**Background**

A rental firm hires out floor-finishing machines to concrete contractors. Its walk-behind power trowels tire their operators, and the operators leave footprints in young slabs. The firm wants a tracked concrete floor trowelling robot, driven by radio by one worker. Crews change with every hire. The units are hosed down, carried up buildings in site hoists and repaired by depot fitters between jobs.

**Goals**

- Finish a strip at least 2.5 m wide along each line of travel, and leave no track prints in it.
- Float flat while the slab is soft. Later, trowel at a steeper angle, adjustable up to at least 12°.
- Follow floor that lies 20 mm higher or lower than the robot stands, with a slope of 3° at the same time.
- Raise the tool so that its lowest edge clears the floor by 50 mm.
- Travel at 0.5 m/s, and drive up and down ramps of 1 in 10.
- Work for 1.5 hours on a charge, with a battery that can be exchanged on site.

**Constraints**

- 100 robots a year, at a build cost of no more than €15,000 each.
- For transport: pass a clear opening of 1.0 m, stand on a hoist platform 2.3 m long, and weigh no more than 300 kg.
- Pressure under the tracks on a fresh slab: no more than 15 kPa.
- Supply of 51.2 V, with a peak draw of no more than 3.8 kW.
- A worker may lean on the edge of the tool's guard with 300 N while it works.
- The electrical enclosure meets IP55. Everything else must survive cement slurry and hosing.
- Stop controls on the robot and on the handset. The tool stands still within 1 s of a stop command.

# The design

**A 2.5 m strip through a 1 m opening**

The strip is two and a half times as wide as the opening. A fixed row of pans would need three or four side by side, and would have to fold. One pan on a swinging arm does it with a single rotor. With the pan's axis 1,040 mm from the swing axis and an 800 mm pan, flat over 770 mm, the strip is 2 × (1,040 + 385) = 2,850 mm wide.

The robot backs away from its work, so the pan wipes out the prints. The belts measure 752 mm over their outer edges and the pan's flat is 770 mm, so even a straight arm covers them. A 900 mm pan would also pass the opening, but its friction torque is an eighth higher, and its rim comes 50 mm closer to the tracks unless the arm grows.

**Keeping the tracks light on the slab**

I allow 70 kg, or 690 N, for the head. It hangs far ahead of the front road wheels, so the 27 kg battery lies low in the tail and the electrical cabinet stands above it. Hood and guard are aluminium to save mass out there.

Each track stands on 675 × 180 mm. Four stations of paired 132 mm wheels spread the load, with a raised idler behind and the sprocket in front. The bought rubber belts have aramid cords and inner lugs.

Turning on the spot sizes the travel drives. At 2,590 N of robot and a friction of 0.6, the resisting moment is 0.6 × 2,590 × 0.675 / 4 = 262 N·m. Over the 572 mm track spacing that is 458 N a side. A 400 W servo with a 40:1 reducer gives 48 N·m, or 627 N at the belt's cords. Ten pockets of 48 mm at 75 rpm make 0.6 m/s. The belt pulls between the two 6206 bearings of a separate drive shaft, so the reducer carries only torque.

**Swinging the head**

About 80 kg·m² must reach 45°/s in half a second, which takes 126 N·m. The right-angle reducer is rated at 260 N·m, and the rest is for the pan's drag. A braked 750 W servo drives it. A locking assembly of 800 N·m grips its plain shaft, above the reducer's peak of 416 N·m.

A 260 mm slewing ring takes the tipping moment. If the hull did not tip first, the lift's peak force would put 2.1 kN at the pan, so about 2.2 kN·m at the ring. That is 4 × 2,200 / (12 × 0.166) = 4.4 kN on the most heavily loaded inner M10 screw.

**Lifting past the track noses**

The pan's rear rim runs 640 mm from the swing axis, but the belts' front corners lie at 677 mm. At work the rim passes under the raised noses. A parallel linkage with 200 mm arms would lift it almost straight up, only 21 mm forward, and strike them.

I therefore use unequal links: two upper ones of 170 mm and a lower one of 200 mm. The head moves 60 mm forward and tips up about 12.6° as it rises. The rim then stands at 705 mm. With the head's tilt against its stops I estimate only 3 mm of clearance, which the welded frames' tolerances can use up. They have to be added up before release, and the gap checked on the first robot.

The head needs about 190 N·m at the lower link. The actuator acts on it at 93 to 100 mm, so it must pull 2.0 kN, and it is rated at 5 kN. Its screw is self-locking, so the head stays up without power.

The actuator's pin sits in a 24 mm slot, which lets the link turn 14° and the pan float. A passive gimbal in bronze bushes gives ±5° of roll and pitch, centred by rubber buffers and ended by steel feet. Two powered tilt axes would hold an angle, but the pan only has to follow the floor, and they would add cost.

**One rotor for floating and trowelling**

The pan clips over four blades. It is spun from 2.66 mm S355 and is a wear part: take out one screw, twist it, and it drops off. The bare blades then pitch up to 15° by seven turns of a star knob. The head's weight on a blade's trailing edge, 110 mm from its axis, asks 690 × 110 / 45 = 1.7 kN of the pressure plate. Through the 2 mm thread that is about 2 N·m at the knob, so a hand is enough and a motor would only add cost.

A 1.5 kW servo and a 25:1 reducer give 112 N·m at 120 rpm. Under the head's whole weight the pan needs ⅔ × µ × 690 × 0.385, so the drive copes with a friction of about 0.6. With a worker's 300 N on the guard it is only 112 / (⅔ × 990 × 0.385) = 0.44. Stickier concrete will overload it, so the friction must be measured on fresh slabs, and the reducer's ratio raised if it is higher. The spindle runs in two 30207 taper roller bearings above a double-lip seal.

**What 100 a year allows**

Hull, arm, lower link and head frame are sawn tube and laser-cut, folded steel, welded and powder coated. They need jigs but no dies. Shafts and hubs are turned.

The road wheels are another matter. At 20 a robot, 2,000 a year pay for a mould, so they are glass-filled nylon with 3.3 mm walls and draft. The 200 sprockets do not, and are machined from acetal.

Motors, reducers, slewing ring, actuator, belts, bearings, battery and drives are bought.

**Cables, assembly and service**

Leads to the hull pass through a split frame in the cabinet's floor, with their plugs on. A 40 mm hose carries the rotor's and actuator's cables to a swivel gland on the swing axis, so ±120° of swing only twists them. One connector at the arm's nose feeds the head.

The frames are welded first, and the lower link's bush seats are reamed in line afterwards. Travel units go in from the sides, then track frames and belts. Swing unit, arm and links follow. The head is built on a bench, fitted with its fork and slid onto the roll axle, then come the cabinet and covers.

For a change of blades, two pins pull out by their rings and the head tips on its lower link. A strut must take its 70 kg before the pins come out, and lock it while tipped. Its length, its lock and its seats on arm and head have to be worked out. Until then a safe change of blades is missed, and the pins stay in. The battery comes out behind a hatch. Two lever latches free the deck cover.

**Against the brief**

- Strip: met, 2,850 mm with the pan and about 2,800 mm with the bare blades. Track prints: covered on paper, to be tested on concrete.
- Floating and blade angle: met, flat with the pan on and up to about 15° without it.
- Floor following: met with the pan. The float is 28 mm down and 39 mm up. At 20 mm the linkage itself tips the head by as much as 1.7°, which leaves 3.3° of tilt. Missed with bare blades at full pitch: they raise the head by another 25 mm, so on floor 20 mm higher only about 1.6° is left. The upper links must become adjustable in length, to level the head over pitched blades; the adjuster and its range have to be worked out. They must be shortened again before the pan goes back on, or its raised rim would strike the track noses.
- Raised clearance: met under the pan, 100 mm with the head centred and about 70 mm with it against its stops. Under bare blades at full pitch, against the stops, only about 53 mm is left, so that is to be tested.
- Speed: met, 0.6 m/s. Ramp: the slope takes 260 N of 1,250 N, so the pull is enough. Stability is to be tested: going down head first, the centre of mass comes within some 40 mm of the front wheels, so the head should point uphill. Two steel feet under the hull's nose, 200 mm ahead of those wheels, catch it if it tips. They stand 25 mm off the floor, because the ramp's foot rises about 21 mm beneath them; a step higher than 25 mm needs a ramp. Without holding brakes a parked robot could roll, so both travel servos have spring-applied ones. Each holds 1.3 × 40 / 0.0765 = 680 N at the belt's cords, against the slope's 260 N. The brakes make the servos 122 mm long, which leaves 14 mm between the two.
- Running time: to be tested. The pack holds 3.07 kWh, which allows a mean draw of 2 kW.
- Battery exchange: met, through the rear hatch. With eight screws out, the 290 × 165 mm pack slides through an opening of 300 × 188 mm.
- Opening and platform: met, 840 mm wide and 2,045 mm long with the arm straight.
- Mass: my budget is 236 kg, but the pieces add up to about 264 kg. Both are below 300 kg; to be weighed.
- Track pressure: at work it averages about 8 kPa, and 10 kPa under the heavier track. With the arm aside, the weight in the tail raises it to an estimated 17 kPa under that track's rear end, so the target is narrowly missed there. The rear road wheels must move back. How far has to be worked out, and so has a new place for the idler's arm, which stands close behind their last gussets. It is missed by far with the head raised. The centre of mass then lies only some 70 mm behind the front wheels, and the noses press with about 70 kPa. The head should be carried only on hardened floor. Ballast against this would exceed 100 kg and break the mass limit, so I ask the buyer: may the head stay down on a fresh slab?
- Supply: met, 51.2 V. Peak draw: to be tested. All axes at rating deliver 2.4 kW, so the chain must be at least 63% efficient, and the controller must limit simultaneous peaks.
- Leaning worker: to be tested. The 300 N acts about 240 mm outside the guard's stays. Between two side windows, 109 mm of 3 mm sheet would alone see 300 × 146 / 168 = 260 MPa, and 5052-H32 yields at about 190 MPa. The rim must carry the rest: it and its welds have to be calculated, and a stay added on each side if they fall short. With the head raised, the same push tips the robot onto its nose feet. There 2,590 × 0.24 = 622 N·m resist the push's 300 N·m. The feet help only ahead, so the controller must keep a raised head straight ahead; neither this nor the limit on peaks is in the model yet.
- IP55: gasketed cabinet and rated vents, to be tested. Hull, arm and hood are open and drain; their life in slurry is to be tested too. Wet cement attacks bare aluminium, so the drive and spindle housings and the reducer mounts must be coated outside their fits.
- Stop: to be tested. The drive brakes the rotor, and a resistor unit does so if the supply fails. The robot's button is on the rear door. The handset is bought as a set with the radio receiver, and its own stop button opens the receiver's stop contact.
- Cost: not costed, so the €15,000 is not shown; all parts have to be priced before release. Steelwork without dies, bought belts, the passive gimbal and the hand-set blades serve it; the travel brakes add to it.

One more weakness: straight ahead, the robot can pull up only about 1.4 times the head's weight before its tail rises. A pan stuck in concrete must be spun free first.

The model below still lacks the controller's two limits and four changes to its parts: the strut, the adjustable upper links, the coated housings and the rear road wheels' new place. All of them must be in before release.

design.py (build123d, millimetres) builds the pieces and their assembly, and ends with product, the parts list, where each made piece names the folder of its shop programs. Its other words: bodies: what moves as one, the first standing still; joins: how the copies of a body hold; joints: a tree, each at 0 in the pose drawn; stops: copies that meet at the end of a range; loops: pins that close a linkage; couples: gears, screws, belts and cables; rolls: how it runs on the floor; cables: drawn only; order: each copy with the way it comes from, and how far; show: about six seconds of the product at work; along: threaded on before the wire is fixed; bends: pressed aside as the other moves; yearly: how many are made in a year; spec: the ratings, loads, sizes and flows of such a product; drives: what moves each axis; tools: tool points with their payload. Part 1 of 5:

FILE: design.py
"""Tracked concrete trowelling robot: hull on two rubber tracks, swinging arm, lifting wrist and a floating pan head."""

from functools import cache
from math import acos, asin, atan2, cos, degrees, hypot, radians, sin, sqrt, tan

from build123d import *


# Each link is drawn with X forward, Y to the left and Z up; the origin lies on the floor under the swing axis.
SIDES = (1, -1)
SWING_POSE, SWING_RANGE = -32, 120

# Sheet and plate, in stock gauges
T_SKIN, T_BOX, T_SHEET, T_STRONG, T_PLATE, T_THICK, T_LINK, T_CAP = 1.52, 1.9, 3.04, 4.76, 6.35, 9.53, 12.7, 15.88
CLEAR = {3: 3.4, 4: 4.5, 5: 5.5, 6: 6.6, 8: 9, 10: 11}  # clearance holes, ISO 273 medium
COARSE = {3: 0.5, 4: 0.7, 5: 0.8, 6: 1, 8: 1.25, 10: 1.5, 12: 1.75, 16: 2}  # thread pitches, ISO 261
WALL = 2  # of the square tubes
TIGHT, DOWEL, SEAT, SEAT_K5 = 0.05, 0.03, 0.02, 0.012  # interference of pressed bushes, of dowels, and of bearings in a housing and on a shaft
SEAT_LIGHT = 0.01  # of a wheel bearing in its housing, as its inner ring is pressed too
RIVET_NUTS = {4: (6, 15), 5: (7, 17), 6: (9, 20), 8: (11, 24)}  # body and length by thread; they give thin sheet its threads
SHORT_NUT = 10  # an open M5 one in the hood's side, past which the link's pin swings
RIVET_HOLE = {d: body for d, (body, _) in RIVET_NUTS.items()}

# Hull
HULL_FRONT, HULL_REAR, HULL_Y, HULL_LOW, HULL_TOP = 560, -540, 175, 88, 270
TUBE, CHIN, MITRE = 25, 47, 22.5
RAIL_Y, SIDE_Y, HULL_UNDER = HULL_Y - TUBE / 2, HULL_Y + T_BOX, HULL_LOW - T_SKIN
MITRE_RUN = TUBE / 2 * tan(radians(MITRE))
CHIN_FOOT = (HULL_FRONT - CHIN - MITRE_RUN, HULL_LOW + TUBE / 2)
CHIN_HEAD = (HULL_FRONT - TUBE / 2, HULL_LOW + CHIN + MITRE_RUN)
CHIN_LENGTH = hypot(CHIN_HEAD[0] - CHIN_FOOT[0], CHIN_HEAD[1] - CHIN_FOOT[1])
SIDE_FRONT, STEP_X, DECK_REAR = 420, 213, -160
BEARER_H, REAR_DECK_TOP = 20, 300
DECK_LOW = HULL_TOP + BEARER_H
DECK_TOP = DECK_LOW + T_THICK
DECK_SCREWS = [(x, s * RAIL_Y) for s in SIDES for x in (-140, 15, 170)]
LATCH_AT, LATCH_PLATE, LATCH_AHEAD, LATCH_RIB, LATCH_LEVER = (352, 138), (140, 34, 2), 24, 7, 130  # a quarter turn of each lever frees the deck cover
LATCH_BARREL, LATCH_SPINDLE, LATCH_SQUARE, LATCH_CAM, LATCH_GRIP, LATCH_TURN = 20, 10, 7, (28, 4), T_BOX + TUBE, 90
LATCH_SCREWS = [(-28, 0), (-82, 0)]
NOSE_HOLE_D, NOSE_HOLE_Y, NOSE_HOLE_Z = 4, (-140, 0, 140), (150, 235)
NOSE_FOOT_AHEAD, NOSE_FOOT_LOW = 200, 25  # ahead of the front wheels, where the foot of a 1 in 10 ramp rises 21
HOIST_FRONT, HOIST_REAR = [[(x, s * RAIL_Y) for s in SIDES] for x in (465, -225)]  # plugged M10 seats for hoist rings and lashings
HOIST_D, HOIST_H = 16, REAR_DECK_TOP - T_SHEET - HULL_TOP
HATCH_SCREWS = [(s * y, z) for s in SIDES for y, z in ((164, 130), (164, 228), (60, 286))]
BATTERY_SIZE = (400, 290, 165)
BATTERY_X = HULL_REAR - T_SHEET + BATTERY_SIZE[0] / 2
BATTERY_SCREWS = [(s * 125, 130) for s in SIDES]  # through the hatch into the pack's back; its front slides under a stop
ENTRY_X, ENTRY_PITCH, ENTRY_SIZE, ENTRY_CUT = -445, 21, (58, 147, 17), (36, 112)  # split cable entry on the cut-out of a size 24 B connector
ENTRY_SCREWS = [(ENTRY_X + a * 16, b * 65) for a in SIDES for b in SIDES]
ENTRY_GASKET, ENTRY_GAP = 2, 1.6  # free and squeezed
ENTRY_BACK, ENTRY_FORE = ENTRY_X - ENTRY_PITCH / 2, ENTRY_X + ENTRY_PITCH / 2
BATTERY_SOCKET, BATTERY_RECESS = (-422, -1.5 * ENTRY_PITCH, 215), (147, 110, 68)  # a hand reaches the plug through the hatch
BATTERY_POLES = [(ENTRY_BACK, BATTERY_SOCKET[1] - s * ENTRY_PITCH / 2) for s in SIDES]  # where its two leads rise
CABLE_WAY = (ENTRY_X - 40, ENTRY_X + 40, -85, 85)  # through the rear deck
FLOOR_LEADS = {"plus": (9, *BATTERY_POLES[0]), "minus": (9, *BATTERY_POLES[1]), "left power": (10, ENTRY_BACK, 2 * ENTRY_PITCH), "left encoder": (5, ENTRY_FORE, 2 * ENTRY_PITCH),
               "right power": (10, ENTRY_FORE, -2 * ENTRY_PITCH), "right encoder": (5, ENTRY_FORE, -ENTRY_PITCH), "swing power": (12, ENTRY_BACK, ENTRY_PITCH), "swing encoder": (5, ENTRY_FORE, ENTRY_PITCH),
               "home": (4, ENTRY_BACK, 0), "left limit": (4, ENTRY_FORE, 4), "right limit": (4, ENTRY_FORE, -4)}  # diameter and place

# Tracks
TRACK_Y, TRACK_W, CARCASS, RIB_H = 286, 180, 7, 3
WHEEL_R, WHEEL_W, WHEEL_PITCH, FIRST_WHEEL = 66, 40, 225, 335
WHEEL_Z = WHEEL_R + CARCASS + RIB_H
ROAD_WHEELS = [(FIRST_WHEEL - k * WHEEL_PITCH, WHEEL_Z) for k in range(4)]
IDLER = (-508, 188)  # in the middle of its take-up, with a belt of 52 pitches of 48
STATIONS = [*ROAD_WHEELS, IDLER]
SPROCKET, SPROCKET_R, SPROCKET_W, POCKETS = (480, (HULL_LOW + HULL_TOP) / 2), 73, 38, 10
LUGS, LUG_H, LUG_W, LUG_ROOT, LUG_TIP = 52, 12, 84, 22, 13
BEAM_W, BEAM_H, BEAM_FRONT, BEAM_REAR, BEAM_Z = 80, 40, 390, -250, IDLER[1]
OUTRIGGER_X, FLANGE_SIZE = (300, -190), (130, 70)
OUTRIGGER_LENGTH = TRACK_Y - BEAM_W / 2 - SIDE_Y - T_THICK
OUTRIGGER_HOLES = [(a * 53, b * 22) for a in SIDES for b in SIDES]
BEAM_TAIL_REAR, IDLER_PUSH_X, IDLER_BOLT_X, IDLER_BOLT_Z, IDLER_TRAVEL = -372, -425, (-380, -415), 147, 10
HOUSING_D, HOUSING_HALF, WHEEL_HUB = 56, 44, 33
WHEEL_WEB, WHEEL_RIM, WHEEL_SPOKES, WHEEL_DRAFT, WHEEL_FILLET = 3.3, 3.3, 6, 0.6, 1  # walls, draft and fillets

# Travel drives. Each reducer lies in a cup that stands out of the hull, so that only its flange and the motor stand in the nose
MOUNT_L, MOUNT_WALL, MOUNT_BORE, MOTOR_WAY = 61.5, 9.5, 61, 66
DRIVE_D, DRIVE_SCREWS = 108, [(a * 19.5, b * 41.5) for a in SIDES for b in SIDES]
# Their shafts and sprockets, measured outward from the cup
DRIVE_PILOT, PILOT_DEPTH, DRIVE_FLANGE = 70, 2.5, 10
DRIVE_BEARINGS, DRIVE_SEAL, DRIVE_HUB = (32, 58), 76, 74
SPROCKET_AT = TRACK_Y - HULL_Y - MOUNT_L - SPROCKET_W / 2  # between the two bearings
HUB_FACE, HUB_END, SPROCKET_WEB, SPROCKET_NECK, SPROCKET_BORE, SPROCKET_PCD = 94, 126, 14, 116, 90, 72

# Bought drives
# Servos: frame, spigot, bolt circle, screw, shaft, shaft length, body length, flange, end cap
TRAVEL_SERVO = (60, 50, 70, 5, 14, 28, 122, 8, 3)
SWING_SERVO = (80, 70, 90, 6, 19, 35, 165, 10, 36)
ROTOR_SERVO = (130, 110, 145, 8, 22, 50, 158, 12, 35)
# Reducers: spigot, bolt circle, screw, shaft, shaft length, key width, ratio, key length
TRAVEL_GEAR, TRAVEL_GEAR_LENGTH = (40, 52, 5, 14, 35, 5, 40, 25), 98
SWING_GEAR, SWING_GEAR_DROP, SWING_GEAR_REACH = (80, 100, 10, 25, 55, 0, 150, 0), 125, 85
ROTOR_GEAR, ROTOR_GEAR_LENGTH = (110, 130, 8, 25, 55, 8, 25, 40), 130

# Turntable
SLEW_ID, SLEW_OD, SLEW_H, SLEW_INNER_PCD, SLEW_OUTER_PCD, SLEW_SCREWS = 140, 260, 30, 166, 234, 12
TABLE_D, TABLE_FLAT, SKIRT_H = 500, 222, 30
TABLE_LOW = DECK_TOP + SLEW_H
TABLE_TOP = TABLE_LOW + T_THICK
SKIRT_GAP = degrees(acos(2 * TABLE_FLAT / TABLE_D))
SWING_HUB_PCD, SWING_HUB_PILOT, SENSOR_R = 104, 80, 155
ARM_HOLE, RING_DOWEL, LOCK_OD, LOCK_L = SWING_HUB_PCD + 20, 12, 55, 40

# Arm
ARM_Y, ARM_REAR, ARM_FRONT, ARM_NOSE, ARM_CREASE, ARM_TOP, ARM_ROOF_Y = 114, -142, 440, 458, 495, 570, 88
ROOF_LOW = ARM_TOP - T_SKIN
ROOF_SCREWS = [(x, s * 50) for x in (ARM_REAR + 18, ARM_NOSE - 21) for s in SIDES]
POST, POST_LOW, PORTAL_TOP, BAR_H, SILL_H, SILL_TOP = 40, 283, 472, 25, 60, 346
POST_X, POST_IN = ARM_FRONT + POST / 2, ARM_Y - POST
POST_MITRE = degrees(atan2(BAR_H, POST))
EAR_SCREW_Z, POST_BOSS_D, EAR_OUT, RING_Y = (394, 426), 14, ARM_Y + T_PLATE, ARM_Y + 34
SOCKET_Z, SOCKET_CUT, SOCKET_HOLES = 520, (35, 65), [(a * 16, b * 41.5) for a in SIDES for b in SIDES]  # size 10 B bulkhead housing, 32 x 83
SOCKET_PLATE, SOCKET_X = (80, 2 * (SOCKET_Z - PORTAL_TOP)), ARM_NOSE + T_PLATE

# Lift: two upper links and a lower one, which run forward and down into the hood. As they rise the head moves ahead and tips up, so the pan's rear rim clears the tracks' noses.
# The pan's rear edge goes 100 above the floor (its centre 185), and its centre 28 below it.
UPPER_PIVOT, LOWER_PIVOT = (548, 410), (608, 300)
UPPER_LINK, UPPER_POSE, LOWER_LINK, LINK_POSE, LINK_RISE, LINK_DIP = 170, -10, 200, -28, 37, 6
UPPER_END, LOWER_END = [(x + length * cos(radians(pose)), z + length * sin(radians(pose))) for (x, z), length, pose in ((UPPER_PIVOT, UPPER_LINK, UPPER_POSE), (LOWER_PIVOT, LOWER_LINK, LINK_POSE))]
PIN_D, PIN_PLAY, END_PLAY, BUSH_OD, BUSH_L = 20, 0.04, 0.5, 24, 16
CHEEK_IN, UPPER_Y, LINK_PIN_HALF = POST_IN - T_PLATE, POST_IN + END_PLAY + BUSH_L / 2, POST_IN + BUSH_L + 2 * END_PLAY
BRACKET_Y, BRACKET_KNEE, BRACKET_BEAK, BRACKET_EYE = 40, 518, (570, 326), 21
HUB_D, HUB_SPIGOT, HUB_RECESS, HUB_IN, HUB_SEAT = 50, 36, (31, 7), BRACKET_Y + END_PLAY, LINK_PIN_HALF - END_PLAY
BOSS_D, BOSS_BORE, BOSS_HALF = 32, 22, CHEEK_IN - END_PLAY
GUIDE_D, GUIDE_IN, GUIDE_SCREWS = 56, LINK_PIN_HALF, [(19, s * 9) for s in SIDES]
PIN_TIP, PIN_NECK = CHEEK_IN - 3, (EAR_OUT + 17, EAR_OUT + 20)
DETENT, DETENT_Y, PLUNGER_BALL, PLUNGER_L = (3, 18), (GUIDE_IN + ARM_Y) / 2, 5, 16  # the groove's width and root, and the ball plunger that stands in it
PLUNGER_SUNK = 1  # from its face in to the ball's centre
PLUNGER_FACE = (PIN_D - PIN_PLAY) / 2 + sqrt(PLUNGER_BALL ** 2 - DETENT[0] ** 2) / 2 - PLUNGER_SUNK
LINK_SENSOR_AT, LINK_SENSOR_SIZE = (72, 0), (26, 18, 10)
LINK_SENSOR_SCREWS = [(LINK_SENSOR_AT[0] + s * 8, LINK_SENSOR_AT[1]) for s in SIDES]
LINK_TUBE, LINK_TUBE_AT, LEVER, LEVER_ANGLE, LEVER_SLOT, CLEVIS_IN = 30, (75, 18), 100, 100, 24, 10.5
ACTUATOR_FOOT = (135, 410)


def lever_tip(rise):
    angle = radians(LINK_POSE + LEVER_ANGLE + rise)
    return LOWER_PIVOT[0] + LEVER * cos(angle), LOWER_PIVOT[1] + LEVER * sin(angle)


def actuator_length(rise):
    return hypot(*(a - b for a, b in zip(lever_tip(rise), ACTUATOR_FOOT)))


ACTUATOR_SLOPE = degrees(atan2(lever_tip(0)[1] - ACTUATOR_FOOT[1], lever_tip(0)[0] - ACTUATOR_FOOT[0]))
LIFT_STROKE, DIP_STROKE = round(actuator_length(0) - actuator_length(LINK_RISE)), round(actuator_length(-LINK_DIP) - actuator_length(0))

# Gimbal
PAN_X, TILT, ROLL_Z, PITCH_Z = 1040, 5, 335, 285
CARRIER_X, CARRIER_LOW, CARRIER_TOP = 738, 295, 400
BRIDGE_X, FORK_HUB_L, ROLL_BUSH_L = -230, 100, 25
FORK_HUB_X = BRIDGE_X - T_THICK / 2 - FORK_HUB_L / 2
ROLL_COLLAR = PAN_X + FORK_HUB_X - 0.2 - CARRIER_X - T_THICK
TRUNNION_IN, FORK_IN, BUFFER_H, BUFFER_SQUEEZE = 78, 88.5, 20, 1
FORK_Y = FORK_IN + T_THICK / 2
PITCH_BUFFERS = [(a * 70, s * FORK_Y) for s in SIDES for a in SIDES]
ROLL_BUFFERS = [(PAN_X + BRIDGE_X - T_THICK / 2, s * 45) for s in SIDES]

# Head, measured from the pan's axis
HOOD_Y, HOOD_ROOF_Y, HOOD_LOW, HOOD_KNEE, HOOD_CREASE, HOOD_TOP = 114, 82, 125, 263, 473, 565
HOOD_FRONT, HOOD_REAR, HOOD_HEEL, HOOD_REAR_KNEE, HOOD_LEAN = 232, -360, -249, 335, 0.4
RECESS_Y, RECESS_X, RECESS_TOP = 55, 148, 468
HOOD_SCREWS = [(63 - k * 108, 135) for k in range(3)]
HOOD_HOLES = [(-102, 405), (-315, 405)]
TRAY_Y, TRAY_TOP, TRAY_LOW, TRAY_FRONT, TRAY_REAR = HOOD_Y - T_SKIN, 232, 127, 140, -195
TRAY_WINDOW, TRAY_BEND, RIB_Z, RIB_W = (85, 150, 208), 7, 167, 40
STRUT_X, STRUT_W, STRUT_KNEE, STRUT_LEAN = [86 - k * 131 for k in range(3)], 20, 118, 28
GUARD_R, GUARD_TOP, GUARD_REAR, GUARD_MOUTH, RIM_D = 411, 90, -270, (122, 127), 18
RIM_WALL, GUARD_LOW = 3, GUARD_TOP - T_SHEET
GUARD_WINDOWS = [(190, -15, 15), (250, 35, 78), (250, -78, -35), (250, 103, 125), (250, -125, -103)]  # inner radius, from, to
WINDOW_R, RIM_ARC = 356, degrees(acos((GUARD_REAR + RIM_D / 2) / GUARD_R))
STAY, STAY_FRONT, STAY_REAR, STAY_MITRE = 30, 352, -207, 45  # tubes under the guard
STAY_Y, STAY_Z, CROSS_STAY_X = GUARD_MOUTH[1] + STAY / 2, GUARD_LOW - STAY / 2, STAY_REAR - STAY / 2
CROSS_STAY_ENDS = [sqrt((GUARD_R - RIM_D / 2) ** 2 - x ** 2) for x in (STAY_REAR - STAY, STAY_REAR)]  # where its two sides meet the rim
CROSS_STAY_Y, CROSS_STAY_MITRE = sum(CROSS_STAY_ENDS) / 2, degrees(atan2(CROSS_STAY_ENDS[1] - CROSS_STAY_ENDS[0], STAY))
TILT_SENSOR_X = -140
TILT_SENSOR_SCREWS = [(TILT_SENSOR_X, s * 26) for s in SIDES]

PAN_D, PAN_FLAT, PAN_H, PAN_KNUCKLE, T_PAN = 800, 770, 22, 10, 2.66
BLADES, ROTOR_POSE, BLADE_ROOT, BLADE_TIP, BLADE_LEAD, BLADE_TRAIL = 4, 42, 110, 365, 40, 110
ARM_SQUARE, ARM_ROOT, ARM_SHOULDER, ARM_TIP, KEEP_R = 22, 31, 77, 325, 49
JOURNAL_D, BLADE_BORE, BLADE_BUSH_L, BLADE_BUSH_R, BLADE_SEAL_R = 18, 24, 12, (30, 57), 69.5
BLADE_AXIS_Z = T_PAN + T_BOX + T_THICK + ARM_SQUARE / 2
BLADE_SCREW_R, LEVER_R, LEVER_PIN = (150, 240), 86, (-45, 73)
CLIP_R, CLIP_L, CLIP_GAP, CLIP_RELEASE, PAN_SCREW_TURNS, PAN_DROP = 260, 60, 1, 13, 16, 45
SPIDER_D, SPIDER_LOW, SPIDER_SEAT, SPIDER_TOP, SPIDER_BOSS, SPIDER_ARM = 150, 8, 21, 41, 48, 36
PLATE_D, PLATE_LOW, PLATE_TOP, THRUST_LOW, THRUST_H, COLLAR_GROOVE_Z, NOSE_R = 168, 64, 84, 86, 13, 113, 9
HOUSING_LOW, HOUSING_TOP, HOUSING_OD = 127, 255, 92
TAPER_W, CONE_W, CUP_W = 18.25, 17, 15  # ISO 355 30207: T, B and C
LOWER_TAPER, UPPER_TAPER, SPINDLE_TOP = 138, 181.75, 248
SHIM_T = 0.5  # DIN 988 shim rings on the spacer, chosen at assembly, set the bearings' preload
SPACER_LOW, SPACER_TOP = LOWER_TAPER + CONE_W, UPPER_TAPER + TAPER_W - CONE_W - SHIM_T

# Blade pitch adjuster
ADJUSTER_X, BRACKET_LOW, ADJUSTER_D, ADJUSTER_WALL, ADJUSTER_TOP, ADJUSTER_PCD = 217, 165, 42, 4, 387, 54
ADJUSTER_LOW = BRACKET_LOW + T_THICK
GUIDE_SLOT, PLUG_SCREW_Z, KNOB_LOW, KNOB_HUB_H, KNOB_D = (200, 268), 368, 390.5, 16, 96
SHANK_D, RACE_D, RACE_H, PLUG_RIM = 15, 28, 9, 3  # the knob stands on a 51102 thrust ball bearing
EYE_Z, YOKE_PIVOT, YOKE_IN, TAIL_IN, LUG_IN = 132, (108, 116), 26, 6.5, 36
NUT_LOW, NUT_H, PLUG_DEPTH, PITCH_LEAD, PITCH_TURNS = 205, 125, 30, 2, 7  # seven turns pitch the blades 16 degrees
PITCH_TRAVEL = PITCH_LEAD * PITCH_TURNS
GUIDE_Z = GUIDE_SLOT[1] - PITCH_TRAVEL - 4.25

# Cabinet
CAB_FRONT, CAB_REAR, CAB_Y, CAB_LOW, CAB_TOP, APRON_LOW = -262, -540, 178, REAR_DECK_TOP, 617, 540
T_FOAM, SEAL_GAP = 5, 3.2  # the foam gaskets are drawn free, and squeezed 36%
LID_LOW = CAB_TOP + SEAL_GAP
LID_TOP = LID_LOW + T_SKIN
CAB_SCREWS = [(x, s * 150) for s in SIDES for x in (-400, -510)]
APRON_SCREWS = [(-282, 606), (-514, 606)]
HANDLE_SPAN, CAB_HANDLE = 120, (-450, 332)
WALL_SCREWS = [(s * 150, z) for s in SIDES for z in (604, 576, 488)]
BUMPER_Y, BUMPER_Z, BUMPER_SPAN = 152, 406, 90
DOOR_SCREWS = [(y, z) for y in (-165, 0, 165) for z in (311, 459, 607) if y or z != 459]
STOP_AT, ISOLATOR_AT, CHARGE_AT = (95, 550), (-115, 385), (-45, 385)
FAN_AT, FILTER_AT, VENT_SIZE, VENT_CUT, FAN_DEPTH = (78, 400), (-78, 518), 145, 125, 66  # 40 m3/h carry the drives' 155 W off with a rise of 12 K
HOSE_X, HOSE_D, HOSE_BORE, HOSE_PITCH, GLAND_H, GLAND_SEAT = -373, 40, 30, 7, 40, 15
HOSE_LEADS = {"rotor power": (13, 0, -6), "rotor encoder": (6, -6, 7), "actuator": (6, 6, 7)}  # diameter, and place behind and left of the hose's middle
BEACONS, AERIAL, RESET = [(-330, s * 127) for s in SIDES], (-450, 121), (-288, 87)
# Units on the electronics plate: width, height, depth
PANEL_X = CAB_FRONT - T_BOX - T_PLATE
UNIT_SIZES = {"Rotor drive": (55, 130, 120), "Servo drive": (36, 130, 100), "Safety relay": (23, 90, 100), "Radio receiver": (44, 60, 30), "Actuator driver": (44, 50, 40),
              "Contactor": (44, 66, 60), "Main fuse": (26, 80, 35), "Control fuse": (16, 40, 30), "Bus block": (40, 80, 45), "Converter": (34, 80, 60), "Rotor brake": (40, 56, 90)}
UNIT_PLACES = {"Rotor drive": [(-92, 510)], "Servo drive": [(-40, 510), (52, 510), (96, 510)], "Safety relay": [(131, 510)], "Radio receiver": [(6, 553)], "Actuator driver": [(6, 468)],
               "Contactor": [(-84, 372)], "Main fuse": [(-126, 372)], "Control fuse": [(-152, 406)], "Bus block": [(-36, 372)], "Converter": [(7, 372)], "Rotor brake": [(-146, 532)]}
UNIT_EAR = 6
BOARD_AT, BOARD_SIZE, BOARD_T, BOARD_LIFT = (86, 372), (110, 90), 1.6, 8
BOARD_HOLES = [(a * 50, b * 40) for a in SIDES for b in SIDES]
BOARD_PLUGS = {"supply": (36, 30), "safety": (-32, 36), "radio": (14, 36), "drives": (-10, 36), "left beacon": (-46, 14), "right beacon": (-46, -2),
               "home": (22, -36), "left limit": (-22, -36), "right limit": (0, -36)}


# Sketching aids

def outline(*corners, mode=Mode.ADD):
    """Adds a closed outline to the open sketch; a corner's third number is its radius."""
    points, ends, edges = [Vector(*c[:2]) for c in corners], [], []
    for k, (corner, p) in enumerate(zip(corners, points)):
        back, ahead = (points[k - 1] - p).normalized(), (points[(k + 1) % len(points)] - p).normalized()
        if len(corner) < 3 or not corner[2]:
            ends.append((p, None, p))
        else:
            half = acos(back.dot(ahead)) / 2
            run, crown = corner[2] / tan(half), corner[2] / sin(half) - corner[2]
            ends.append((p + back * run, p + (back + ahead).normalized() * crown, p + ahead * run))
    for (start, crown, end), following in zip(ends, ends[1:] + ends[:1]):
        if crown is not None:
            edges.append(Edge.make_three_point_arc(start, crown, end))
        if (following[0] - end).length > 1e-6:
            edges.append(Edge.make_line(end, following[0]))
    add(Face(Wire(edges)), mode=mode)


def mirrored(*corners):
    """The corners of an outline that is symmetric about its second axis, from those of its right half."""
    return [*corners, *((-c[0], *c[1:]) for c in reversed(corners))]


def patch(x0, x1, y0, y1, r=0, mode=Mode.ADD):
    outline((x0, y0, r), (x1, y0, r), (x1, y1, r), (x0, y1, r), mode=mode)


def holes(d, spots=((0, 0),)):
    with Locations(*spots):
        Circle(d / 2, mode=Mode.SUBTRACT)


def polar(r, angle, about=(0, 0)):
    return about[0] + r * cos(radians(angle)), about[1] + r * sin(radians(angle))


def circle_of(d, count, first=45, about=(0, 0)):
    return [polar(d / 2, first + k * 360 / count, about) for k in range(count)]


def tangents(circles):
    """For a band laid anticlockwise round circles (x, y, r): the angle at which it leaves each for the next."""
    return [degrees(atan2(b[1] - a[1], b[0] - a[0]) - acos((a[2] - b[2]) / hypot(b[0] - a[0], b[1] - a[1]))) for a, b in zip(circles, [*circles[1:], circles[0]])]


def band(*circles, mode=Mode.ADD):
    """Adds the outline of a band laid anticlockwise round circles (x, y, r)."""
    leave, edges = tangents(circles), []
    for k, (x, y, r) in enumerate(circles):
        wrap, following = (leave[k] - leave[k - 1]) % 360, circles[(k + 1) % len(circles)]
        edges.append(Edge.make_three_point_arc(*(polar(r, leave[k - 1] + f * wrap, (x, y)) for f in (0, 0.5, 1))))
        edges.append(Edge.make_line(polar(r, leave[k], (x, y)), polar(following[2], leave[k], following)))
    add(Face(Wire(edges)), mode=mode)


def sector(inner, outer, start, end, mode=Mode.ADD):
    """Adds a piece of a ring, between two angles, to the open sketch."""
    arcs = [Edge.make_three_point_arc(*(polar(r, a) for a in (start, (start + end) / 2, end))) for r in (inner, outer)]
    add(Face(Wire([*arcs, *(Edge.make_line(polar(inner, a), polar(outer, a)) for a in (start, end))])), mode=mode)


def folded(t, *points, r=None):
    """Adds the section of a folded sheet, which lies to the left of the line through the points; r is the inside radius."""
    r, points = r or t, [Vector(*p) for p in points]
    ways = [(b - a).normalized() for a, b in zip(points, points[1:])]
    near, far = [], []
    for k, p in enumerate(points):
        before, after = ways[max(k - 1, 0)], ways[min(k, len(ways) - 1)]
        q = p + Vector(-before.Y - after.Y, before.X + after.X) * (t / (1 + before.dot(after)))
        turn = before.cross(after).Z
        radii = (0, 0) if abs(turn) < 1e-9 else (r + t, r) if turn > 0 else (r, r + t)
        near.append((p.X, p.Y, radii[0]))
        far.append((q.X, q.Y, radii[1]))
    outline(*near, *reversed(far))


def half_section(*corners):
    """Adds the half section of a turned piece from (diameter, z) corners; a third number is the corner's chamfer."""
    points, cut = [Vector(c[0] / 2, c[1]) for c in corners], []
    for k, (corner, p) in enumerate(zip(corners, points)):
        beside = (points[k - 1], points[(k + 1) % len(points)])
        cut += [p + (q - p).normalized() * corner[2] for q in beside] if len(corner) > 2 else [p]
    outline(*((p.X, p.Y) for p in cut))


def drill(d, depth, face, spots=((0, 0),)):
    """Sinks holes into the open part from a face, whose normal points out of the metal."""
    with Locations(face), Locations(*spots):
        Cylinder(d / 2, depth, align=(Align.CENTER, Align.CENTER, Align.MAX), mode=Mode.SUBTRACT)


def tap(d, depth, face, spots=((0, 0),)):
    """Blind tapped holes: the thread to depth, and the core hole two pitches further."""
    drill(d, depth, face, spots)
    drill(round(d - COARSE[d] + 0.01, 1), depth + 2 * COARSE[d], face, spots)


def boss(d, z0, z1, at=(0, 0), mode=Mode.ADD):
    with Locations((*at, (z0 + z1) / 2)):
        Cylinder(d / 2, z1 - z0, mode=mode)


def block(x0, x1, y0, y1, z0, z1, mode=Mode.ADD):
    with Locations(((x0 + x1) / 2, (y0 + y1) / 2, (z0 + z1) / 2)):
        Box(x1 - x0, y1 - y0, z1 - z0, mode=mode)


def keyseat(width, floor, z0, z1):
    """Mills a round-ended slot along Z into the open part's +X side, down to the radius of its floor."""
    with BuildSketch(Plane.YZ.offset(floor)) as slot:
        with Locations((0, (z0 + z1) / 2)):
            SlotOverall(z1 - z0, width, rotation=90)
    extrude(slot.sketch, amount=30, mode=Mode.SUBTRACT)


def top(z):
    return Plane.XY.offset(z)


def under(z):
    return Plane((0, 0, z), x_dir=(1, 0, 0), z_dir=(0, 0, -1))


def front(x):
    """A face that looks along +X; its own axes are Y and Z."""
    return Plane.YZ.offset(x)


def flank(y):
    """A face that looks along -Y; its own axes are X and Z."""
    return Plane.XZ.offset(-y)


def tube(w, h, wall, length, start=0, end=0):
    """Rectangular tube along Z, with its ends mitred across w."""
    with BuildPart() as part:
        with BuildSketch(top(-2 * w)):
            RectangleRounded(w, h, 1.5 * wall)
            RectangleRounded(w - 2 * wall, h - 2 * wall, 0.5 * wall, mode=Mode.SUBTRACT)
        extrude(amount=length + 4 * w)
        for z, mitre, keep in ((0, start, Keep.TOP), (length, end, Keep.BOTTOM)):
            split(bisect_by=Plane((0, 0, z), z_dir=(-sin(radians(mitre)), 0, cos(radians(mitre)))), keep=keep)
    return part.part


def ring(bore, d, length, edge=0.3):
    """A plain ring or bush with chamfered edges."""
    with BuildPart() as part:
        with BuildSketch(Plane.XZ):
            half_section((bore, 0, edge), (d, 0, edge), (d, length, edge), (bore, length, edge))
        revolve(axis=Axis.Z)
    return part.part


# Hull: a frame of square tube with plate sides, all MIG welded

def make_top_rail():
    with BuildPart() as part:
        add(tube(TUBE, TUBE, WALL, HULL_FRONT - HULL_REAR))
        drill(HOIST_D, TUBE, front(TUBE / 2), [(0, HOIST_FRONT[0][0] - HULL_REAR)])
    return part.part


def make_hoist_boss():  # welded through the top rail in front, and between rail and deck behind
    with BuildPart() as part:
        with BuildSketch(Plane.XZ):
            half_section((0, 0), (HOIST_D - 0.2, 0, 1), (HOIST_D - 0.2, HOIST_H, 0.5), (0, HOIST_H))
        revolve(axis=Axis.Z)
        tap(10, 18, top(HOIST_H))
    return part.part


def make_bottom_rail():
    return tube(TUBE, TUBE, WALL, CHIN_FOOT[0] - HULL_REAR, end=-MITRE)


def make_chin_tube():
    return tube(TUBE, TUBE, WALL, CHIN_LENGTH, MITRE, -MITRE)


def make_nose_post():
    with BuildPart() as part:
        add(tube(TUBE, TUBE, WALL, HULL_TOP - TUBE - CHIN_HEAD[1], start=-MITRE))
        drill(NOSE_HOLE_D, WALL, front(TUBE / 2), [(0, z - CHIN_HEAD[1]) for z in NOSE_HOLE_Z])
    return part.part


def make_nose_foot():  # hangs from the chin tube's sloping face, and catches the hull when it tips forward
    x, chin = FIRST_WHEEL + NOSE_FOOT_AHEAD, HULL_LOW - HULL_FRONT + CHIN
    with BuildPart() as part:
        with BuildSketch():
            outline((x - 14, NOSE_FOOT_LOW, 4), (x + 14, NOSE_FOOT_LOW, 4), (x + 20, x + 20 + chin), (x - 20, x - 20 + chin))
        extrude(amount=T_THICK)
    return part.part


def make_cross_tube():
    with BuildPart() as part:
        add(tube(TUBE, TUBE, WALL, 2 * (HULL_Y - TUBE)))
        drill(NOSE_HOLE_D, WALL, front(TUBE / 2), [(0, y + HULL_Y - TUBE) for y in NOSE_HOLE_Y])
    return part.part


def make_deck_bearer():
    with BuildPart() as part:
        block(DECK_REAR, STEP_X, -TUBE / 2, TUBE / 2, 0, BEARER_H)
        drill(8, BEARER_H, top(BEARER_H), [(x, 0) for x, y in DECK_SCREWS if y > 0])
    return part.part


def make_hull_side():
    low, rear_top = HULL_UNDER, REAR_DECK_TOP - T_SHEET
    with BuildPart() as part:
        with BuildSketch():
            outline((HULL_REAR, low), (SIDE_FRONT, low), (SIDE_FRONT, HULL_TOP), (STEP_X, HULL_TOP), (STEP_X, DECK_LOW), (DECK_REAR - 1, DECK_LOW), (DECK_REAR - 1, rear_top), (HULL_REAR, rear_top))
            holes(CLEAR[10], [(x + a, BEAM_Z + b) for x in OUTRIGGER_X for a, b in OUTRIGGER_HOLES])
        extrude(amount=T_BOX)
    return part.part


def make_outrigger_pad():
    with BuildPart() as part:
        with BuildSketch():
            patch(-70, 70, HULL_LOW + TUBE - BEAM_Z, HULL_TOP - TUBE - BEAM_Z)
            holes(CLEAR[10], OUTRIGGER_HOLES)
            RectangleRounded(60, 80, 15, mode=Mode.SUBTRACT)
        extrude(amount=T_STRONG)
    return part.part


def make_motor_plate():
    nose, half, chin = HULL_FRONT - TUBE - SPROCKET[0], (HULL_TOP - HULL_LOW) / 2 - TUBE, CHIN - TUBE + 2 * MITRE_RUN
    with BuildPart() as part:
        with BuildSketch():
            outline((SIDE_FRONT - SPROCKET[0], -half), (nose - chin, -half), (nose, chin - half), (nose, half - chin), (nose - chin, half), (SIDE_FRONT - SPROCKET[0], half))
            way = MOTOR_WAY / 2  # the motor and its socket pass through from outside
            outline((way, -way, 5), (way, way, 5), (-way, way, 5), (-way, 15, 2), (-way - 14, 15, 3), (-way - 14, -15, 3), (-way, -15, 2), (-way, -way, 5), mode=Mode.SUBTRACT)
            holes(8, DRIVE_SCREWS)
        extrude(amount=-T_THICK)
    return part.part


def make_hull_floor():
    with BuildPart() as part:
        with BuildSketch():
            patch(HULL_REAR, HULL_FRONT - CHIN - 3, -HULL_Y, HULL_Y)
            holes(12, [(x, s * 135) for x in (-100, 400) for s in SIDES])  # drains
        extrude(amount=T_SKIN)
    return part.part


def make_rear_deck():
    with BuildPart() as part:
        with BuildSketch():
            patch(HULL_REAR, DECK_REAR - 1, -SIDE_Y, SIDE_Y)
            patch(*CABLE_WAY, 15, Mode.SUBTRACT)
            holes(RIVET_HOLE[6], CAB_SCREWS)
            holes(CLEAR[10], HOIST_REAR)
        extrude(amount=T_SHEET)
    return part.part


def make_hull_gate():
    low, inner = HULL_UNDER, HULL_Y - TUBE
    with BuildPart() as part:
        with BuildSketch():
            outline(*mirrored((inner, HULL_TOP + 6, 3), (inner, low), (SIDE_Y, low), (SIDE_Y, REAR_DECK_TOP)))
            holes(RIVET_HOLE[5], HATCH_SCREWS)
        extrude(amount=T_SHEET)
    return part.part


def make_battery_stop():
    x, z = BATTERY_X + BATTERY_SIZE[0] / 2 + 1, HULL_LOW + BATTERY_SIZE[2] + 1
    with BuildPart() as part:
        with BuildSketch(flank(HULL_Y - TUBE)):
            folded(T_SHEET, (x - 22, z), (x, z), (x, z - 22))
        extrude(amount=2 * (HULL_Y - TUBE))
    return part.part


def make_battery_hatch():
    with BuildPart() as part:
        with BuildSketch():
            patch(-HULL_Y, HULL_Y, HULL_UNDER, REAR_DECK_TOP - 3, 6)
            holes(CLEAR[5], HATCH_SCREWS)
            holes(CLEAR[8], BATTERY_SCREWS)
        extrude(amount=T_BOX)
    return part.part


def handle_feet(at):
    return [(at[0] + s * HANDLE_SPAN / 2, at[1]) for s in SIDES]


def make_deck_cover():  # it lies on the top rails, and the front hoist bosses locate it
    with BuildPart() as part:
        with BuildSketch(flank(HULL_Y)):
            folded(T_BOX, (STEP_X + 0.5, DECK_TOP - HULL_TOP), (STEP_X + 0.5, 0), (HULL_FRONT - TUBE + 3, 0))
        extrude(amount=2 * HULL_Y)
        drill(LATCH_BARREL + 0.5, T_BOX, top(T_BOX), [(LATCH_AT[0], s * LATCH_AT[1]) for s in SIDES])
        drill(CLEAR[5], T_BOX, top(T_BOX), [(LATCH_AT[0] + x, s * LATCH_AT[1]) for x, _ in LATCH_SCREWS for s in SIDES])
        drill(HOIST_D + 0.6, T_BOX, top(T_BOX), HOIST_FRONT)
    return part.part


# Track frames

def make_track_beam():
    return tube(BEAM_H, BEAM_W, WALL, BEAM_FRONT - BEAM_REAR)


def make_outrigger():
    return tube(BEAM_W, BEAM_H, WALL, OUTRIGGER_LENGTH)


def make_outrigger_flange():
    with BuildPart() as part:
        with BuildSketch():
            RectangleRounded(*FLANGE_SIZE, 8)
            holes(10, OUTRIGGER_HOLES)
            holes(22, [(-18, 0), (18, 0)])
        extrude(amount=T_THICK)
    return part.part


def make_beam_cap():
    with BuildPart() as part:
        with BuildSketch():
            RectangleRounded(BEAM_W, BEAM_H, 3)
            holes(20)
        extrude(amount=T_PLATE)
    return part.part


def make_beam_tail():  # carries the last road wheel and the idler
    return tube(BEAM_H, BEAM_H, WALL, BEAM_REAR - T_PLATE - BEAM_TAIL_REAR)


def make_tail_cap():
    with BuildPart() as part:
        with BuildSketch():
            RectangleRounded(BEAM_H, BEAM_H, 3)
            holes(16)
        extrude(amount=T_CAP)
    return part.part


BEAM_LOW = BEAM_Z - BEAM_H / 2


def make_keel():
    foot, arch, rear = WHEEL_Z - 38, 145, IDLER_BOLT_X[1] - 17
    lobes = []
    for x, z in reversed(ROAD_WHEELS):
        lobes += [(x - 58, arch, 15), (x - 36, foot, 30), (x + 36, foot, 30), (x + 58, arch, 15)]
    with BuildPart() as part:
        with BuildSketch():
            outline((rear, arch - 20, 10), *lobes[1:-1], (BEAM_FRONT - 8, BEAM_LOW), (rear, BEAM_LOW, 5))
            holes(HOUSING_D + 0.4, ROAD_WHEELS)
            holes(CLEAR[10], [(x, IDLER_BOLT_Z) for x in IDLER_BOLT_X])
        extrude(amount=T_PLATE)
    return part.part


def make_keel_gusset():  # takes a wheel's side load to the beam's corners
    drop = WHEEL_Z + HOUSING_D / 2 - BEAM_LOW
    with BuildPart() as part:
        with BuildSketch():
            outline((0, drop), (10, drop), (33, -8), (33, 0), (0, 0))
        extrude(amount=T_SHEET)
    return part.part


def make_idler_arm():  # its tongue slides under the beam's tail
    push, bolts, under_tail = IDLER_PUSH_X - IDLER[0], IDLER_BOLT_Z - IDLER[1], -BEAM_H / 2 - 0.5
    tip, sole = IDLER_BOLT_X[0] - IDLER[0] + IDLER_TRAVEL + 16, 2 * bolts - under_tail
    with BuildPart() as part:
        with BuildSketch():
            outline((0, -30), (push - 15, sole, 20), (tip, sole, 6), (tip, under_tail, 3), (push, under_tail, 3), (push, 18, 3), (0, 18))
            Circle(40)
            holes(HOUSING_D + 0.4)
            with Locations((sum(IDLER_BOLT_X) / 2 - IDLER[0], bolts)):
                SlotCenterToCenter(IDLER_BOLT_X[0] - IDLER_BOLT_X[1] + 2 * IDLER_TRAVEL, CLEAR[10], mode=Mode.SUBTRACT)
        extrude(amount=T_THICK)
    return part.part


def make_wheel_housing():  # seats for two 6204 bearings
    end, seat, bore = HOUSING_HALF, HOUSING_HALF - 14, 47 - SEAT_LIGHT
    with BuildPart() as part:
        with BuildSketch(Plane.XZ):
            half_section((bore, -end, 0.5), (HOUSING_D, -end, 0.5), (HOUSING_D, end, 0.5), (bore, end, 0.5), (bore, seat), (43, seat), (43, -seat), (bore, -seat))
        revolve(axis=Axis.Z)
    return part.part


def make_wheel_axle():  # both bearings are pressed on; the end washers nip the plastic hubs by 0.2, and then land on the steel
    end, seat, tight, slip = HOUSING_HALF + WHEEL_HUB - 0.2, HOUSING_HALF - 14, 20 + SEAT_K5, 19.9
    half = [(25, seat, 0.3), (tight, seat), (tight, HOUSING_HALF - 1), (slip, HOUSING_HALF), (slip, end, 1), (0, end)]
    with BuildPart() as part:
        with BuildSketch(Plane.XZ):
            half_section(*((d, -z, *edge) for d, z, *edge in reversed(half)), *half)
        revolve(axis=Axis.Z)
        tap(8, 20, top(end))
        tap(8, 20, under(-end))
    return part.part


def wheel_pockets(root, spoke, depth):
    """The hollows between a road wheel's spokes, from its face up to its web."""
    with BuildPart() as part:
        with BuildSketch() as sectors:
            Circle(WHEEL_R - WHEEL_RIM)
            holes(root)
            with PolarLocations(WHEEL_R / 2, WHEEL_SPOKES):
                Rectangle(WHEEL_R, spoke, mode=Mode.SUBTRACT)
            fillet(sectors.vertices(), 1.5 * WHEEL_FILLET)
        extrude(amount=depth, taper=WHEEL_DRAFT)
        fillet(part.edges().group_by(Axis.Z)[-1], WHEEL_FILLET)
    return part.part


def make_road_wheel():
    mid, rim, lean = WHEEL_HUB - WHEEL_WEB / 2, 2 * WHEEL_R, 2 * tan(radians(WHEEL_DRAFT))
    low, high, hub = 1, 1 + WHEEL_W, 26.6
    corners = [(20.1 + lean * mid, 0), (hub - 1.5, 0), (hub - 1, low), (rim - lean * (mid - low), low, 0.8), (rim, mid), (rim - lean * (high - mid), high, 1),
               (52.4, high), (52, WHEEL_HUB, WHEEL_FILLET), (20.1, WHEEL_HUB), (20.1, mid - 4)]
    with BuildPart() as part:
        with BuildSketch(Plane.XZ):
            outline(*((d / 2, *rest) for d, *rest in corners))
        revolve(axis=Axis.Z)
        add([top(low) * wheel_pockets(hub, 1.8, WHEEL_HUB - WHEEL_WEB - low), under(high) * wheel_pockets(57.6, 2.4, high - WHEEL_HUB)], mode=Mode.SUBTRACT)
        drill(23, WHEEL_WEB, top(WHEEL_HUB), circle_of(90, WHEEL_SPOKES, 180 / WHEEL_SPOKES))
    return part.part


def belt_circles(offset):
    return [(*SPROCKET, SPROCKET_R + offset), *((x, z, WHEEL_R + offset) for x, z in (IDLER, ROAD_WHEELS[-1], ROAD_WHEELS[0]))]


def belt_runs():
    """The belt's cord line, as arcs and straights: (length, circle, angle at its start, whether it is an arc)."""
    circles = belt_circles(CARCASS / 2)
    leave, runs = tangents(circles), []
    for k, circle in enumerate(circles):
        following = circles[(k + 1) % len(circles)]
        runs.append((radians((leave[k] - leave[k - 1]) % 360) * circle[2], circle, leave[k - 1], True))
        runs.append((sqrt(hypot(following[0] - circle[0], following[1] - circle[1]) ** 2 - (following[2] - circle[2]) ** 2), circle, leave[k], False))
    return runs


BELT_RUNS = belt_runs()
BELT_LENGTH = sum(run[0] for run in BELT_RUNS)
LUG_PITCH = BELT_LENGTH / LUGS


def on_belt(s, out, ahead=0):
    """The point at s along the cords from the sprocket's front, out from the belt's inner face, and ahead along its tangent."""
    s = (s - radians(BELT_RUNS[0][2]) * BELT_RUNS[0][1][2]) % BELT_LENGTH
    for length, (x, z, r), angle, is_arc in BELT_RUNS:
        if s <= length:
            angle, along = (angle + degrees(s / r), ahead) if is_arc else (angle, s + ahead)
            return polar(along, angle + 90, polar(r - CARCASS / 2 + out, angle, (x, z)))
        s -= length


def make_track():  # bought as a round endless belt, with cords in the middle of its carcass; here it lies on its wheels
    rib = [(-9.5, CARCASS), (-8, CARCASS + RIB_H), (8, CARCASS + RIB_H), (9.5, CARCASS)]
    lug = [(-LUG_ROOT / 2 - 1, 3, 0), (-LUG_TIP / 2, -LUG_H, 3), (LUG_TIP / 2, -LUG_H, 3), (LUG_ROOT / 2 + 1, 3, 0)]
    with BuildPart() as part:
        with BuildSketch():
            outline(*[on_belt(k * LUG_PITCH / 2 + s, out) for k in range(2 * LUGS) for s, out in rib])
            band(*belt_circles(0), mode=Mode.SUBTRACT)
        extrude(amount=TRACK_W / 2, both=True)
        with BuildSketch():
            for k in range(LUGS):
                outline(*[(*on_belt(k * LUG_PITCH, out, ahead), r) for ahead, out, r in lug])
        extrude(amount=LUG_W / 2, both=True)
    return part.part


# Travel drives

def make_reducer_mount():  # the reducer and the bearing housing are piloted in the two sides of its floor
    floor = MOUNT_L - MOUNT_WALL
    with BuildPart() as part:
        with BuildSketch(Plane.XZ):
            half_section((MOUNT_BORE, -3, 0.5), (MOTOR_WAY - 0.3, -3, 0.5), (MOTOR_WAY - 0.3, 0), (DRIVE_D, 0, 0.5), (DRIVE_D, MOUNT_L, 0.5), (DRIVE_PILOT, MOUNT_L, 0.3), (DRIVE_PILOT, MOUNT_L - PILOT_DEPTH),
                         (TRAVEL_GEAR[0], MOUNT_L - PILOT_DEPTH), (TRAVEL_GEAR[0], floor), (MOUNT_BORE, floor))
        revolve(axis=Axis.Z)
        drill(CLEAR[8], MOUNT_L, top(MOUNT_L), DRIVE_SCREWS)
        drill(CLEAR[5], MOUNT_WALL, top(MOUNT_L), circle_of(TRAVEL_GEAR[1], 4))
    return part.part


def make_drive_housing():  # seats for two 6206 bearings and a 40 x 62 seal
    end, bore = DRIVE_SEAL + 8, 62 - SEAT
    with BuildPart() as part:
        with BuildSketch(Plane.XZ):
            half_section((bore, -2, 0.5), (DRIVE_PILOT - 0.04, -2, 0.5), (DRIVE_PILOT - 0.04, 0), (DRIVE_D, 0, 0.5), (DRIVE_D, DRIVE_FLANGE, 0.5), (75, DRIVE_FLANGE), (75, end, 1), (bore, end, 1),
                         (bore, DRIVE_BEARINGS[1]), (56, DRIVE_BEARINGS[1]), (56, DRIVE_BEARINGS[0] + 16), (bore, DRIVE_BEARINGS[0] + 16))
        revolve(axis=Axis.Z)
        drill(CLEAR[8], DRIVE_FLANGE, top(DRIVE_FLANGE), DRIVE_SCREWS)
    return part.part


DRIVE_KEY = (HUB_END - 40, HUB_END - 4)
DRIVE_SOCKET = 2 + 26


def make_drive_shaft():
    with BuildPart() as part:
        with BuildSketch(Plane.XZ):
            half_section((TRAVEL_GEAR[3], 2, 0.5), (36, 2, 0.5), (36, DRIVE_BEARINGS[0], 0.3), (30, DRIVE_BEARINGS[0]), (30, HUB_END - 1, 1), (0, HUB_END - 1), (0, DRIVE_SOCKET), (TRAVEL_GEAR[3], DRIVE_SOCKET))
        revolve(axis=Axis.Z)
        tap(10, 24, top(HUB_END - 1))
        keyseat(TRAVEL_GEAR[5], 5, -5, DRIVE_SOCKET)
        keyseat(8, 11, *DRIVE_KEY)  # DIN 6885 A 8 x 7
    return part.part


def make_drive_spacer():
    return ring(30.1, 36, DRIVE_BEARINGS[1] - DRIVE_BEARINGS[0] - 16)


def make_sprocket_hub():
    with BuildPart() as part:
        with BuildSketch(Plane.XZ):
            half_section((30, DRIVE_HUB, 0.5), (40, DRIVE_HUB, 1), (40, HUB_FACE - 7), (86, HUB_FACE - 7, 0.5), (86, HUB_FACE, 0.5), (46, HUB_FACE), (46, HUB_END, 1), (30, HUB_END, 0.5))
        revolve(axis=Axis.Z)
        block(0, 18.3, -4, 4, DRIVE_HUB, HUB_END, Mode.SUBTRACT)  # DIN 6885 keyway
        drill(6, 7, top(HUB_FACE), circle_of(SPROCKET_PCD, 6, 30))
    return part.part


def sprocket_pocket(mouth):
    """The corners of the pocket for one lug, open out to the radius mouth."""
    floor, half = SPROCKET_R - LUG_H - 0.5, LUG_TIP / 2 + 0.6
    wide = half + (mouth - floor) * tan(radians(22))
    return (mouth, -wide), (floor, -half, 5), (floor, half, 5), (mouth, wide)


SPROCKET_L = HUB_FACE + SPROCKET_WEB - SPROCKET_AT


def make_sprocket():  # a cup, whose toothed rim stands back over the bearing housing
    web = SPROCKET_L - SPROCKET_WEB
    with BuildPart() as part:
        with BuildSketch(Plane.XZ):
            half_section((SPROCKET_BORE, 0, 0.5), (2 * SPROCKET_R, 0, 0.5), (2 * SPROCKET_R, SPROCKET_W), (SPROCKET_NECK, SPROCKET_W), (SPROCKET_NECK, SPROCKET_L, 2), (46.1, SPROCKET_L), (46.1, web), (SPROCKET_BORE, web))
        revolve(axis=Axis.Z)
        with BuildSketch():
            for k in range(POCKETS):
                with Locations(Rot(0, 0, k * 360 / POCKETS)):
                    outline(*sprocket_pocket(SPROCKET_R + 1))
        extrude(amount=SPROCKET_W, mode=Mode.SUBTRACT)
        drill(CLEAR[6], SPROCKET_WEB, top(SPROCKET_L), circle_of(SPROCKET_PCD, 6, 30))
    return part.part


def make_sprocket_ring():
    with BuildPart() as part:
        with BuildSketch():
            Circle(45)
            holes(46.5)
            holes(CLEAR[6], circle_of(SPROCKET_PCD, 6, 30))
        extrude(amount=T_STRONG)
    return part.part


def make_end_washer():
    with BuildPart() as part:
        with BuildSketch():
            Circle(20)
            holes(CLEAR[10])
        extrude(amount=T_STRONG)
    return part.part


# Turntable

SENSOR_SPOTS = [polar(SENSOR_R, a) for a in (0, SWING_RANGE + 3, -SWING_RANGE - 3)]  # the flag trips a limit 2 degrees before it stands over it
RING_DOWELS = circle_of(SLEW_OD + RING_DOWEL + 0.02, 3, 60)  # they centre the slewing ring on the reducer's bore

def make_slew_deck():
    with BuildPart() as part:
        with BuildSketch():
            patch(DECK_REAR, STEP_X, -SIDE_Y, SIDE_Y, 3)
            holes(SWING_GEAR[0])
            holes(CLEAR[10], circle_of(SWING_GEAR[1], 4))
            holes(10, circle_of(SLEW_OUTER_PCD, SLEW_SCREWS, 15))
            holes(CLEAR[8], DECK_SCREWS)
            holes(12, SENSOR_SPOTS)
            holes(RING_DOWEL - DOWEL, RING_DOWELS)
        extrude(amount=T_THICK)
    return part.part


SWING_HUB_LOW, SWING_HUB_HIGH, SWING_HUB_T = -28.5, 13.5, 11
LOCK_LOW = SWING_HUB_HIGH - LOCK_L


def make_swing_hub():  # its flange is piloted in the slewing ring, and its bore takes the locking assembly
    flange, boss_d = SLEW_ID - 0.05, SWING_HUB_PILOT - 0.2
    with BuildPart() as part:
        with BuildSketch(Plane.XZ):
            half_section((40, SWING_HUB_LOW, 0.5), (boss_d, SWING_HUB_LOW, 1), (boss_d, -SWING_HUB_T), (flange, -SWING_HUB_T, 1), (flange, 0, 0.5), (boss_d, 0), (boss_d, SWING_HUB_HIGH, 1),
                         (LOCK_OD, SWING_HUB_HIGH, 0.5), (LOCK_OD, LOCK_LOW), (40, LOCK_LOW))
        revolve(axis=Axis.Z)
        drill(8, SWING_HUB_T, top(0), circle_of(SWING_HUB_PCD, 6, 30))
    return part.part


def make_turntable():
    with BuildPart() as part:
        with BuildSketch():
            Circle(TABLE_D / 2 - T_SHEET)
            patch(TABLE_FLAT, TABLE_D, -TABLE_D / 2, TABLE_D / 2, mode=Mode.SUBTRACT)
            holes(SWING_HUB_PILOT + 0.2)
            holes(CLEAR[8], circle_of(SWING_HUB_PCD, 6, 30))
            holes(CLEAR[10], circle_of(SLEW_INNER_PCD, SLEW_SCREWS, 15))
            holes(6, [(SENSOR_R, 0)])
        extrude(amount=T_THICK)
    return part.part


def make_turntable_skirt():
    with BuildPart() as part:
        with BuildSketch(Plane.XZ.rotated((0, 0, SKIRT_GAP))):
            patch(TABLE_D / 2 - T_SHEET, TABLE_D / 2, T_THICK - SKIRT_H, T_THICK)
        revolve(axis=Axis.Z, revolution_arc=360 - 2 * SKIRT_GAP)
    return part.part


# Arm

def make_arm_beam():
    with BuildPart() as part:
        with BuildSketch(front(ARM_REAR)):
            folded(T_SHEET, (-ARM_Y, ARM_CREASE), (-ARM_Y, TABLE_TOP), (ARM_Y, TABLE_TOP), (ARM_Y, ARM_CREASE))
        extrude(amount=ARM_NOSE - T_SHEET - ARM_REAR)
        block(ARM_FRONT, ARM_NOSE, -ARM_Y, ARM_Y, TABLE_TOP, PORTAL_TOP, Mode.SUBTRACT)
        with BuildSketch(top(TABLE_TOP)):
            Circle(ARM_HOLE / 2)
            with Locations(*circle_of(SLEW_INNER_PCD, SLEW_SCREWS, 15)):
                Circle(CLEAR[10] / 2)
            patch(250, 385, -60, 60, 20)
        extrude(amount=T_SHEET, mode=Mode.SUBTRACT)
    return part.part


def make_arm_pad():
    with BuildPart() as part:
        with BuildSketch():
            patch(-105, ACTUATOR_FOOT[0] + 45, -102, 102, 25)
            holes(ARM_HOLE)
            holes(CLEAR[10], circle_of(SLEW_INNER_PCD, SLEW_SCREWS, 15))
        extrude(amount=T_PLATE)
    return part.part


PAD_TOP = TABLE_TOP + T_SHEET + T_PLATE


def make_actuator_lug():
    with BuildPart() as part:
        with BuildSketch():
            outline((-28, PAD_TOP - ACTUATOR_FOOT[1]), (38, PAD_TOP - ACTUATOR_FOOT[1]), (12, 14, 10), (-14, 14, 10))
            holes(10.2)
        extrude(amount=T_PLATE)
    return part.part


FACET_LEAN = (ARM_Y - ARM_ROOF_Y) / (ARM_TOP - ARM_CREASE)


def facet_y(z):
    return ARM_Y - FACET_LEAN * (z - ARM_CREASE)
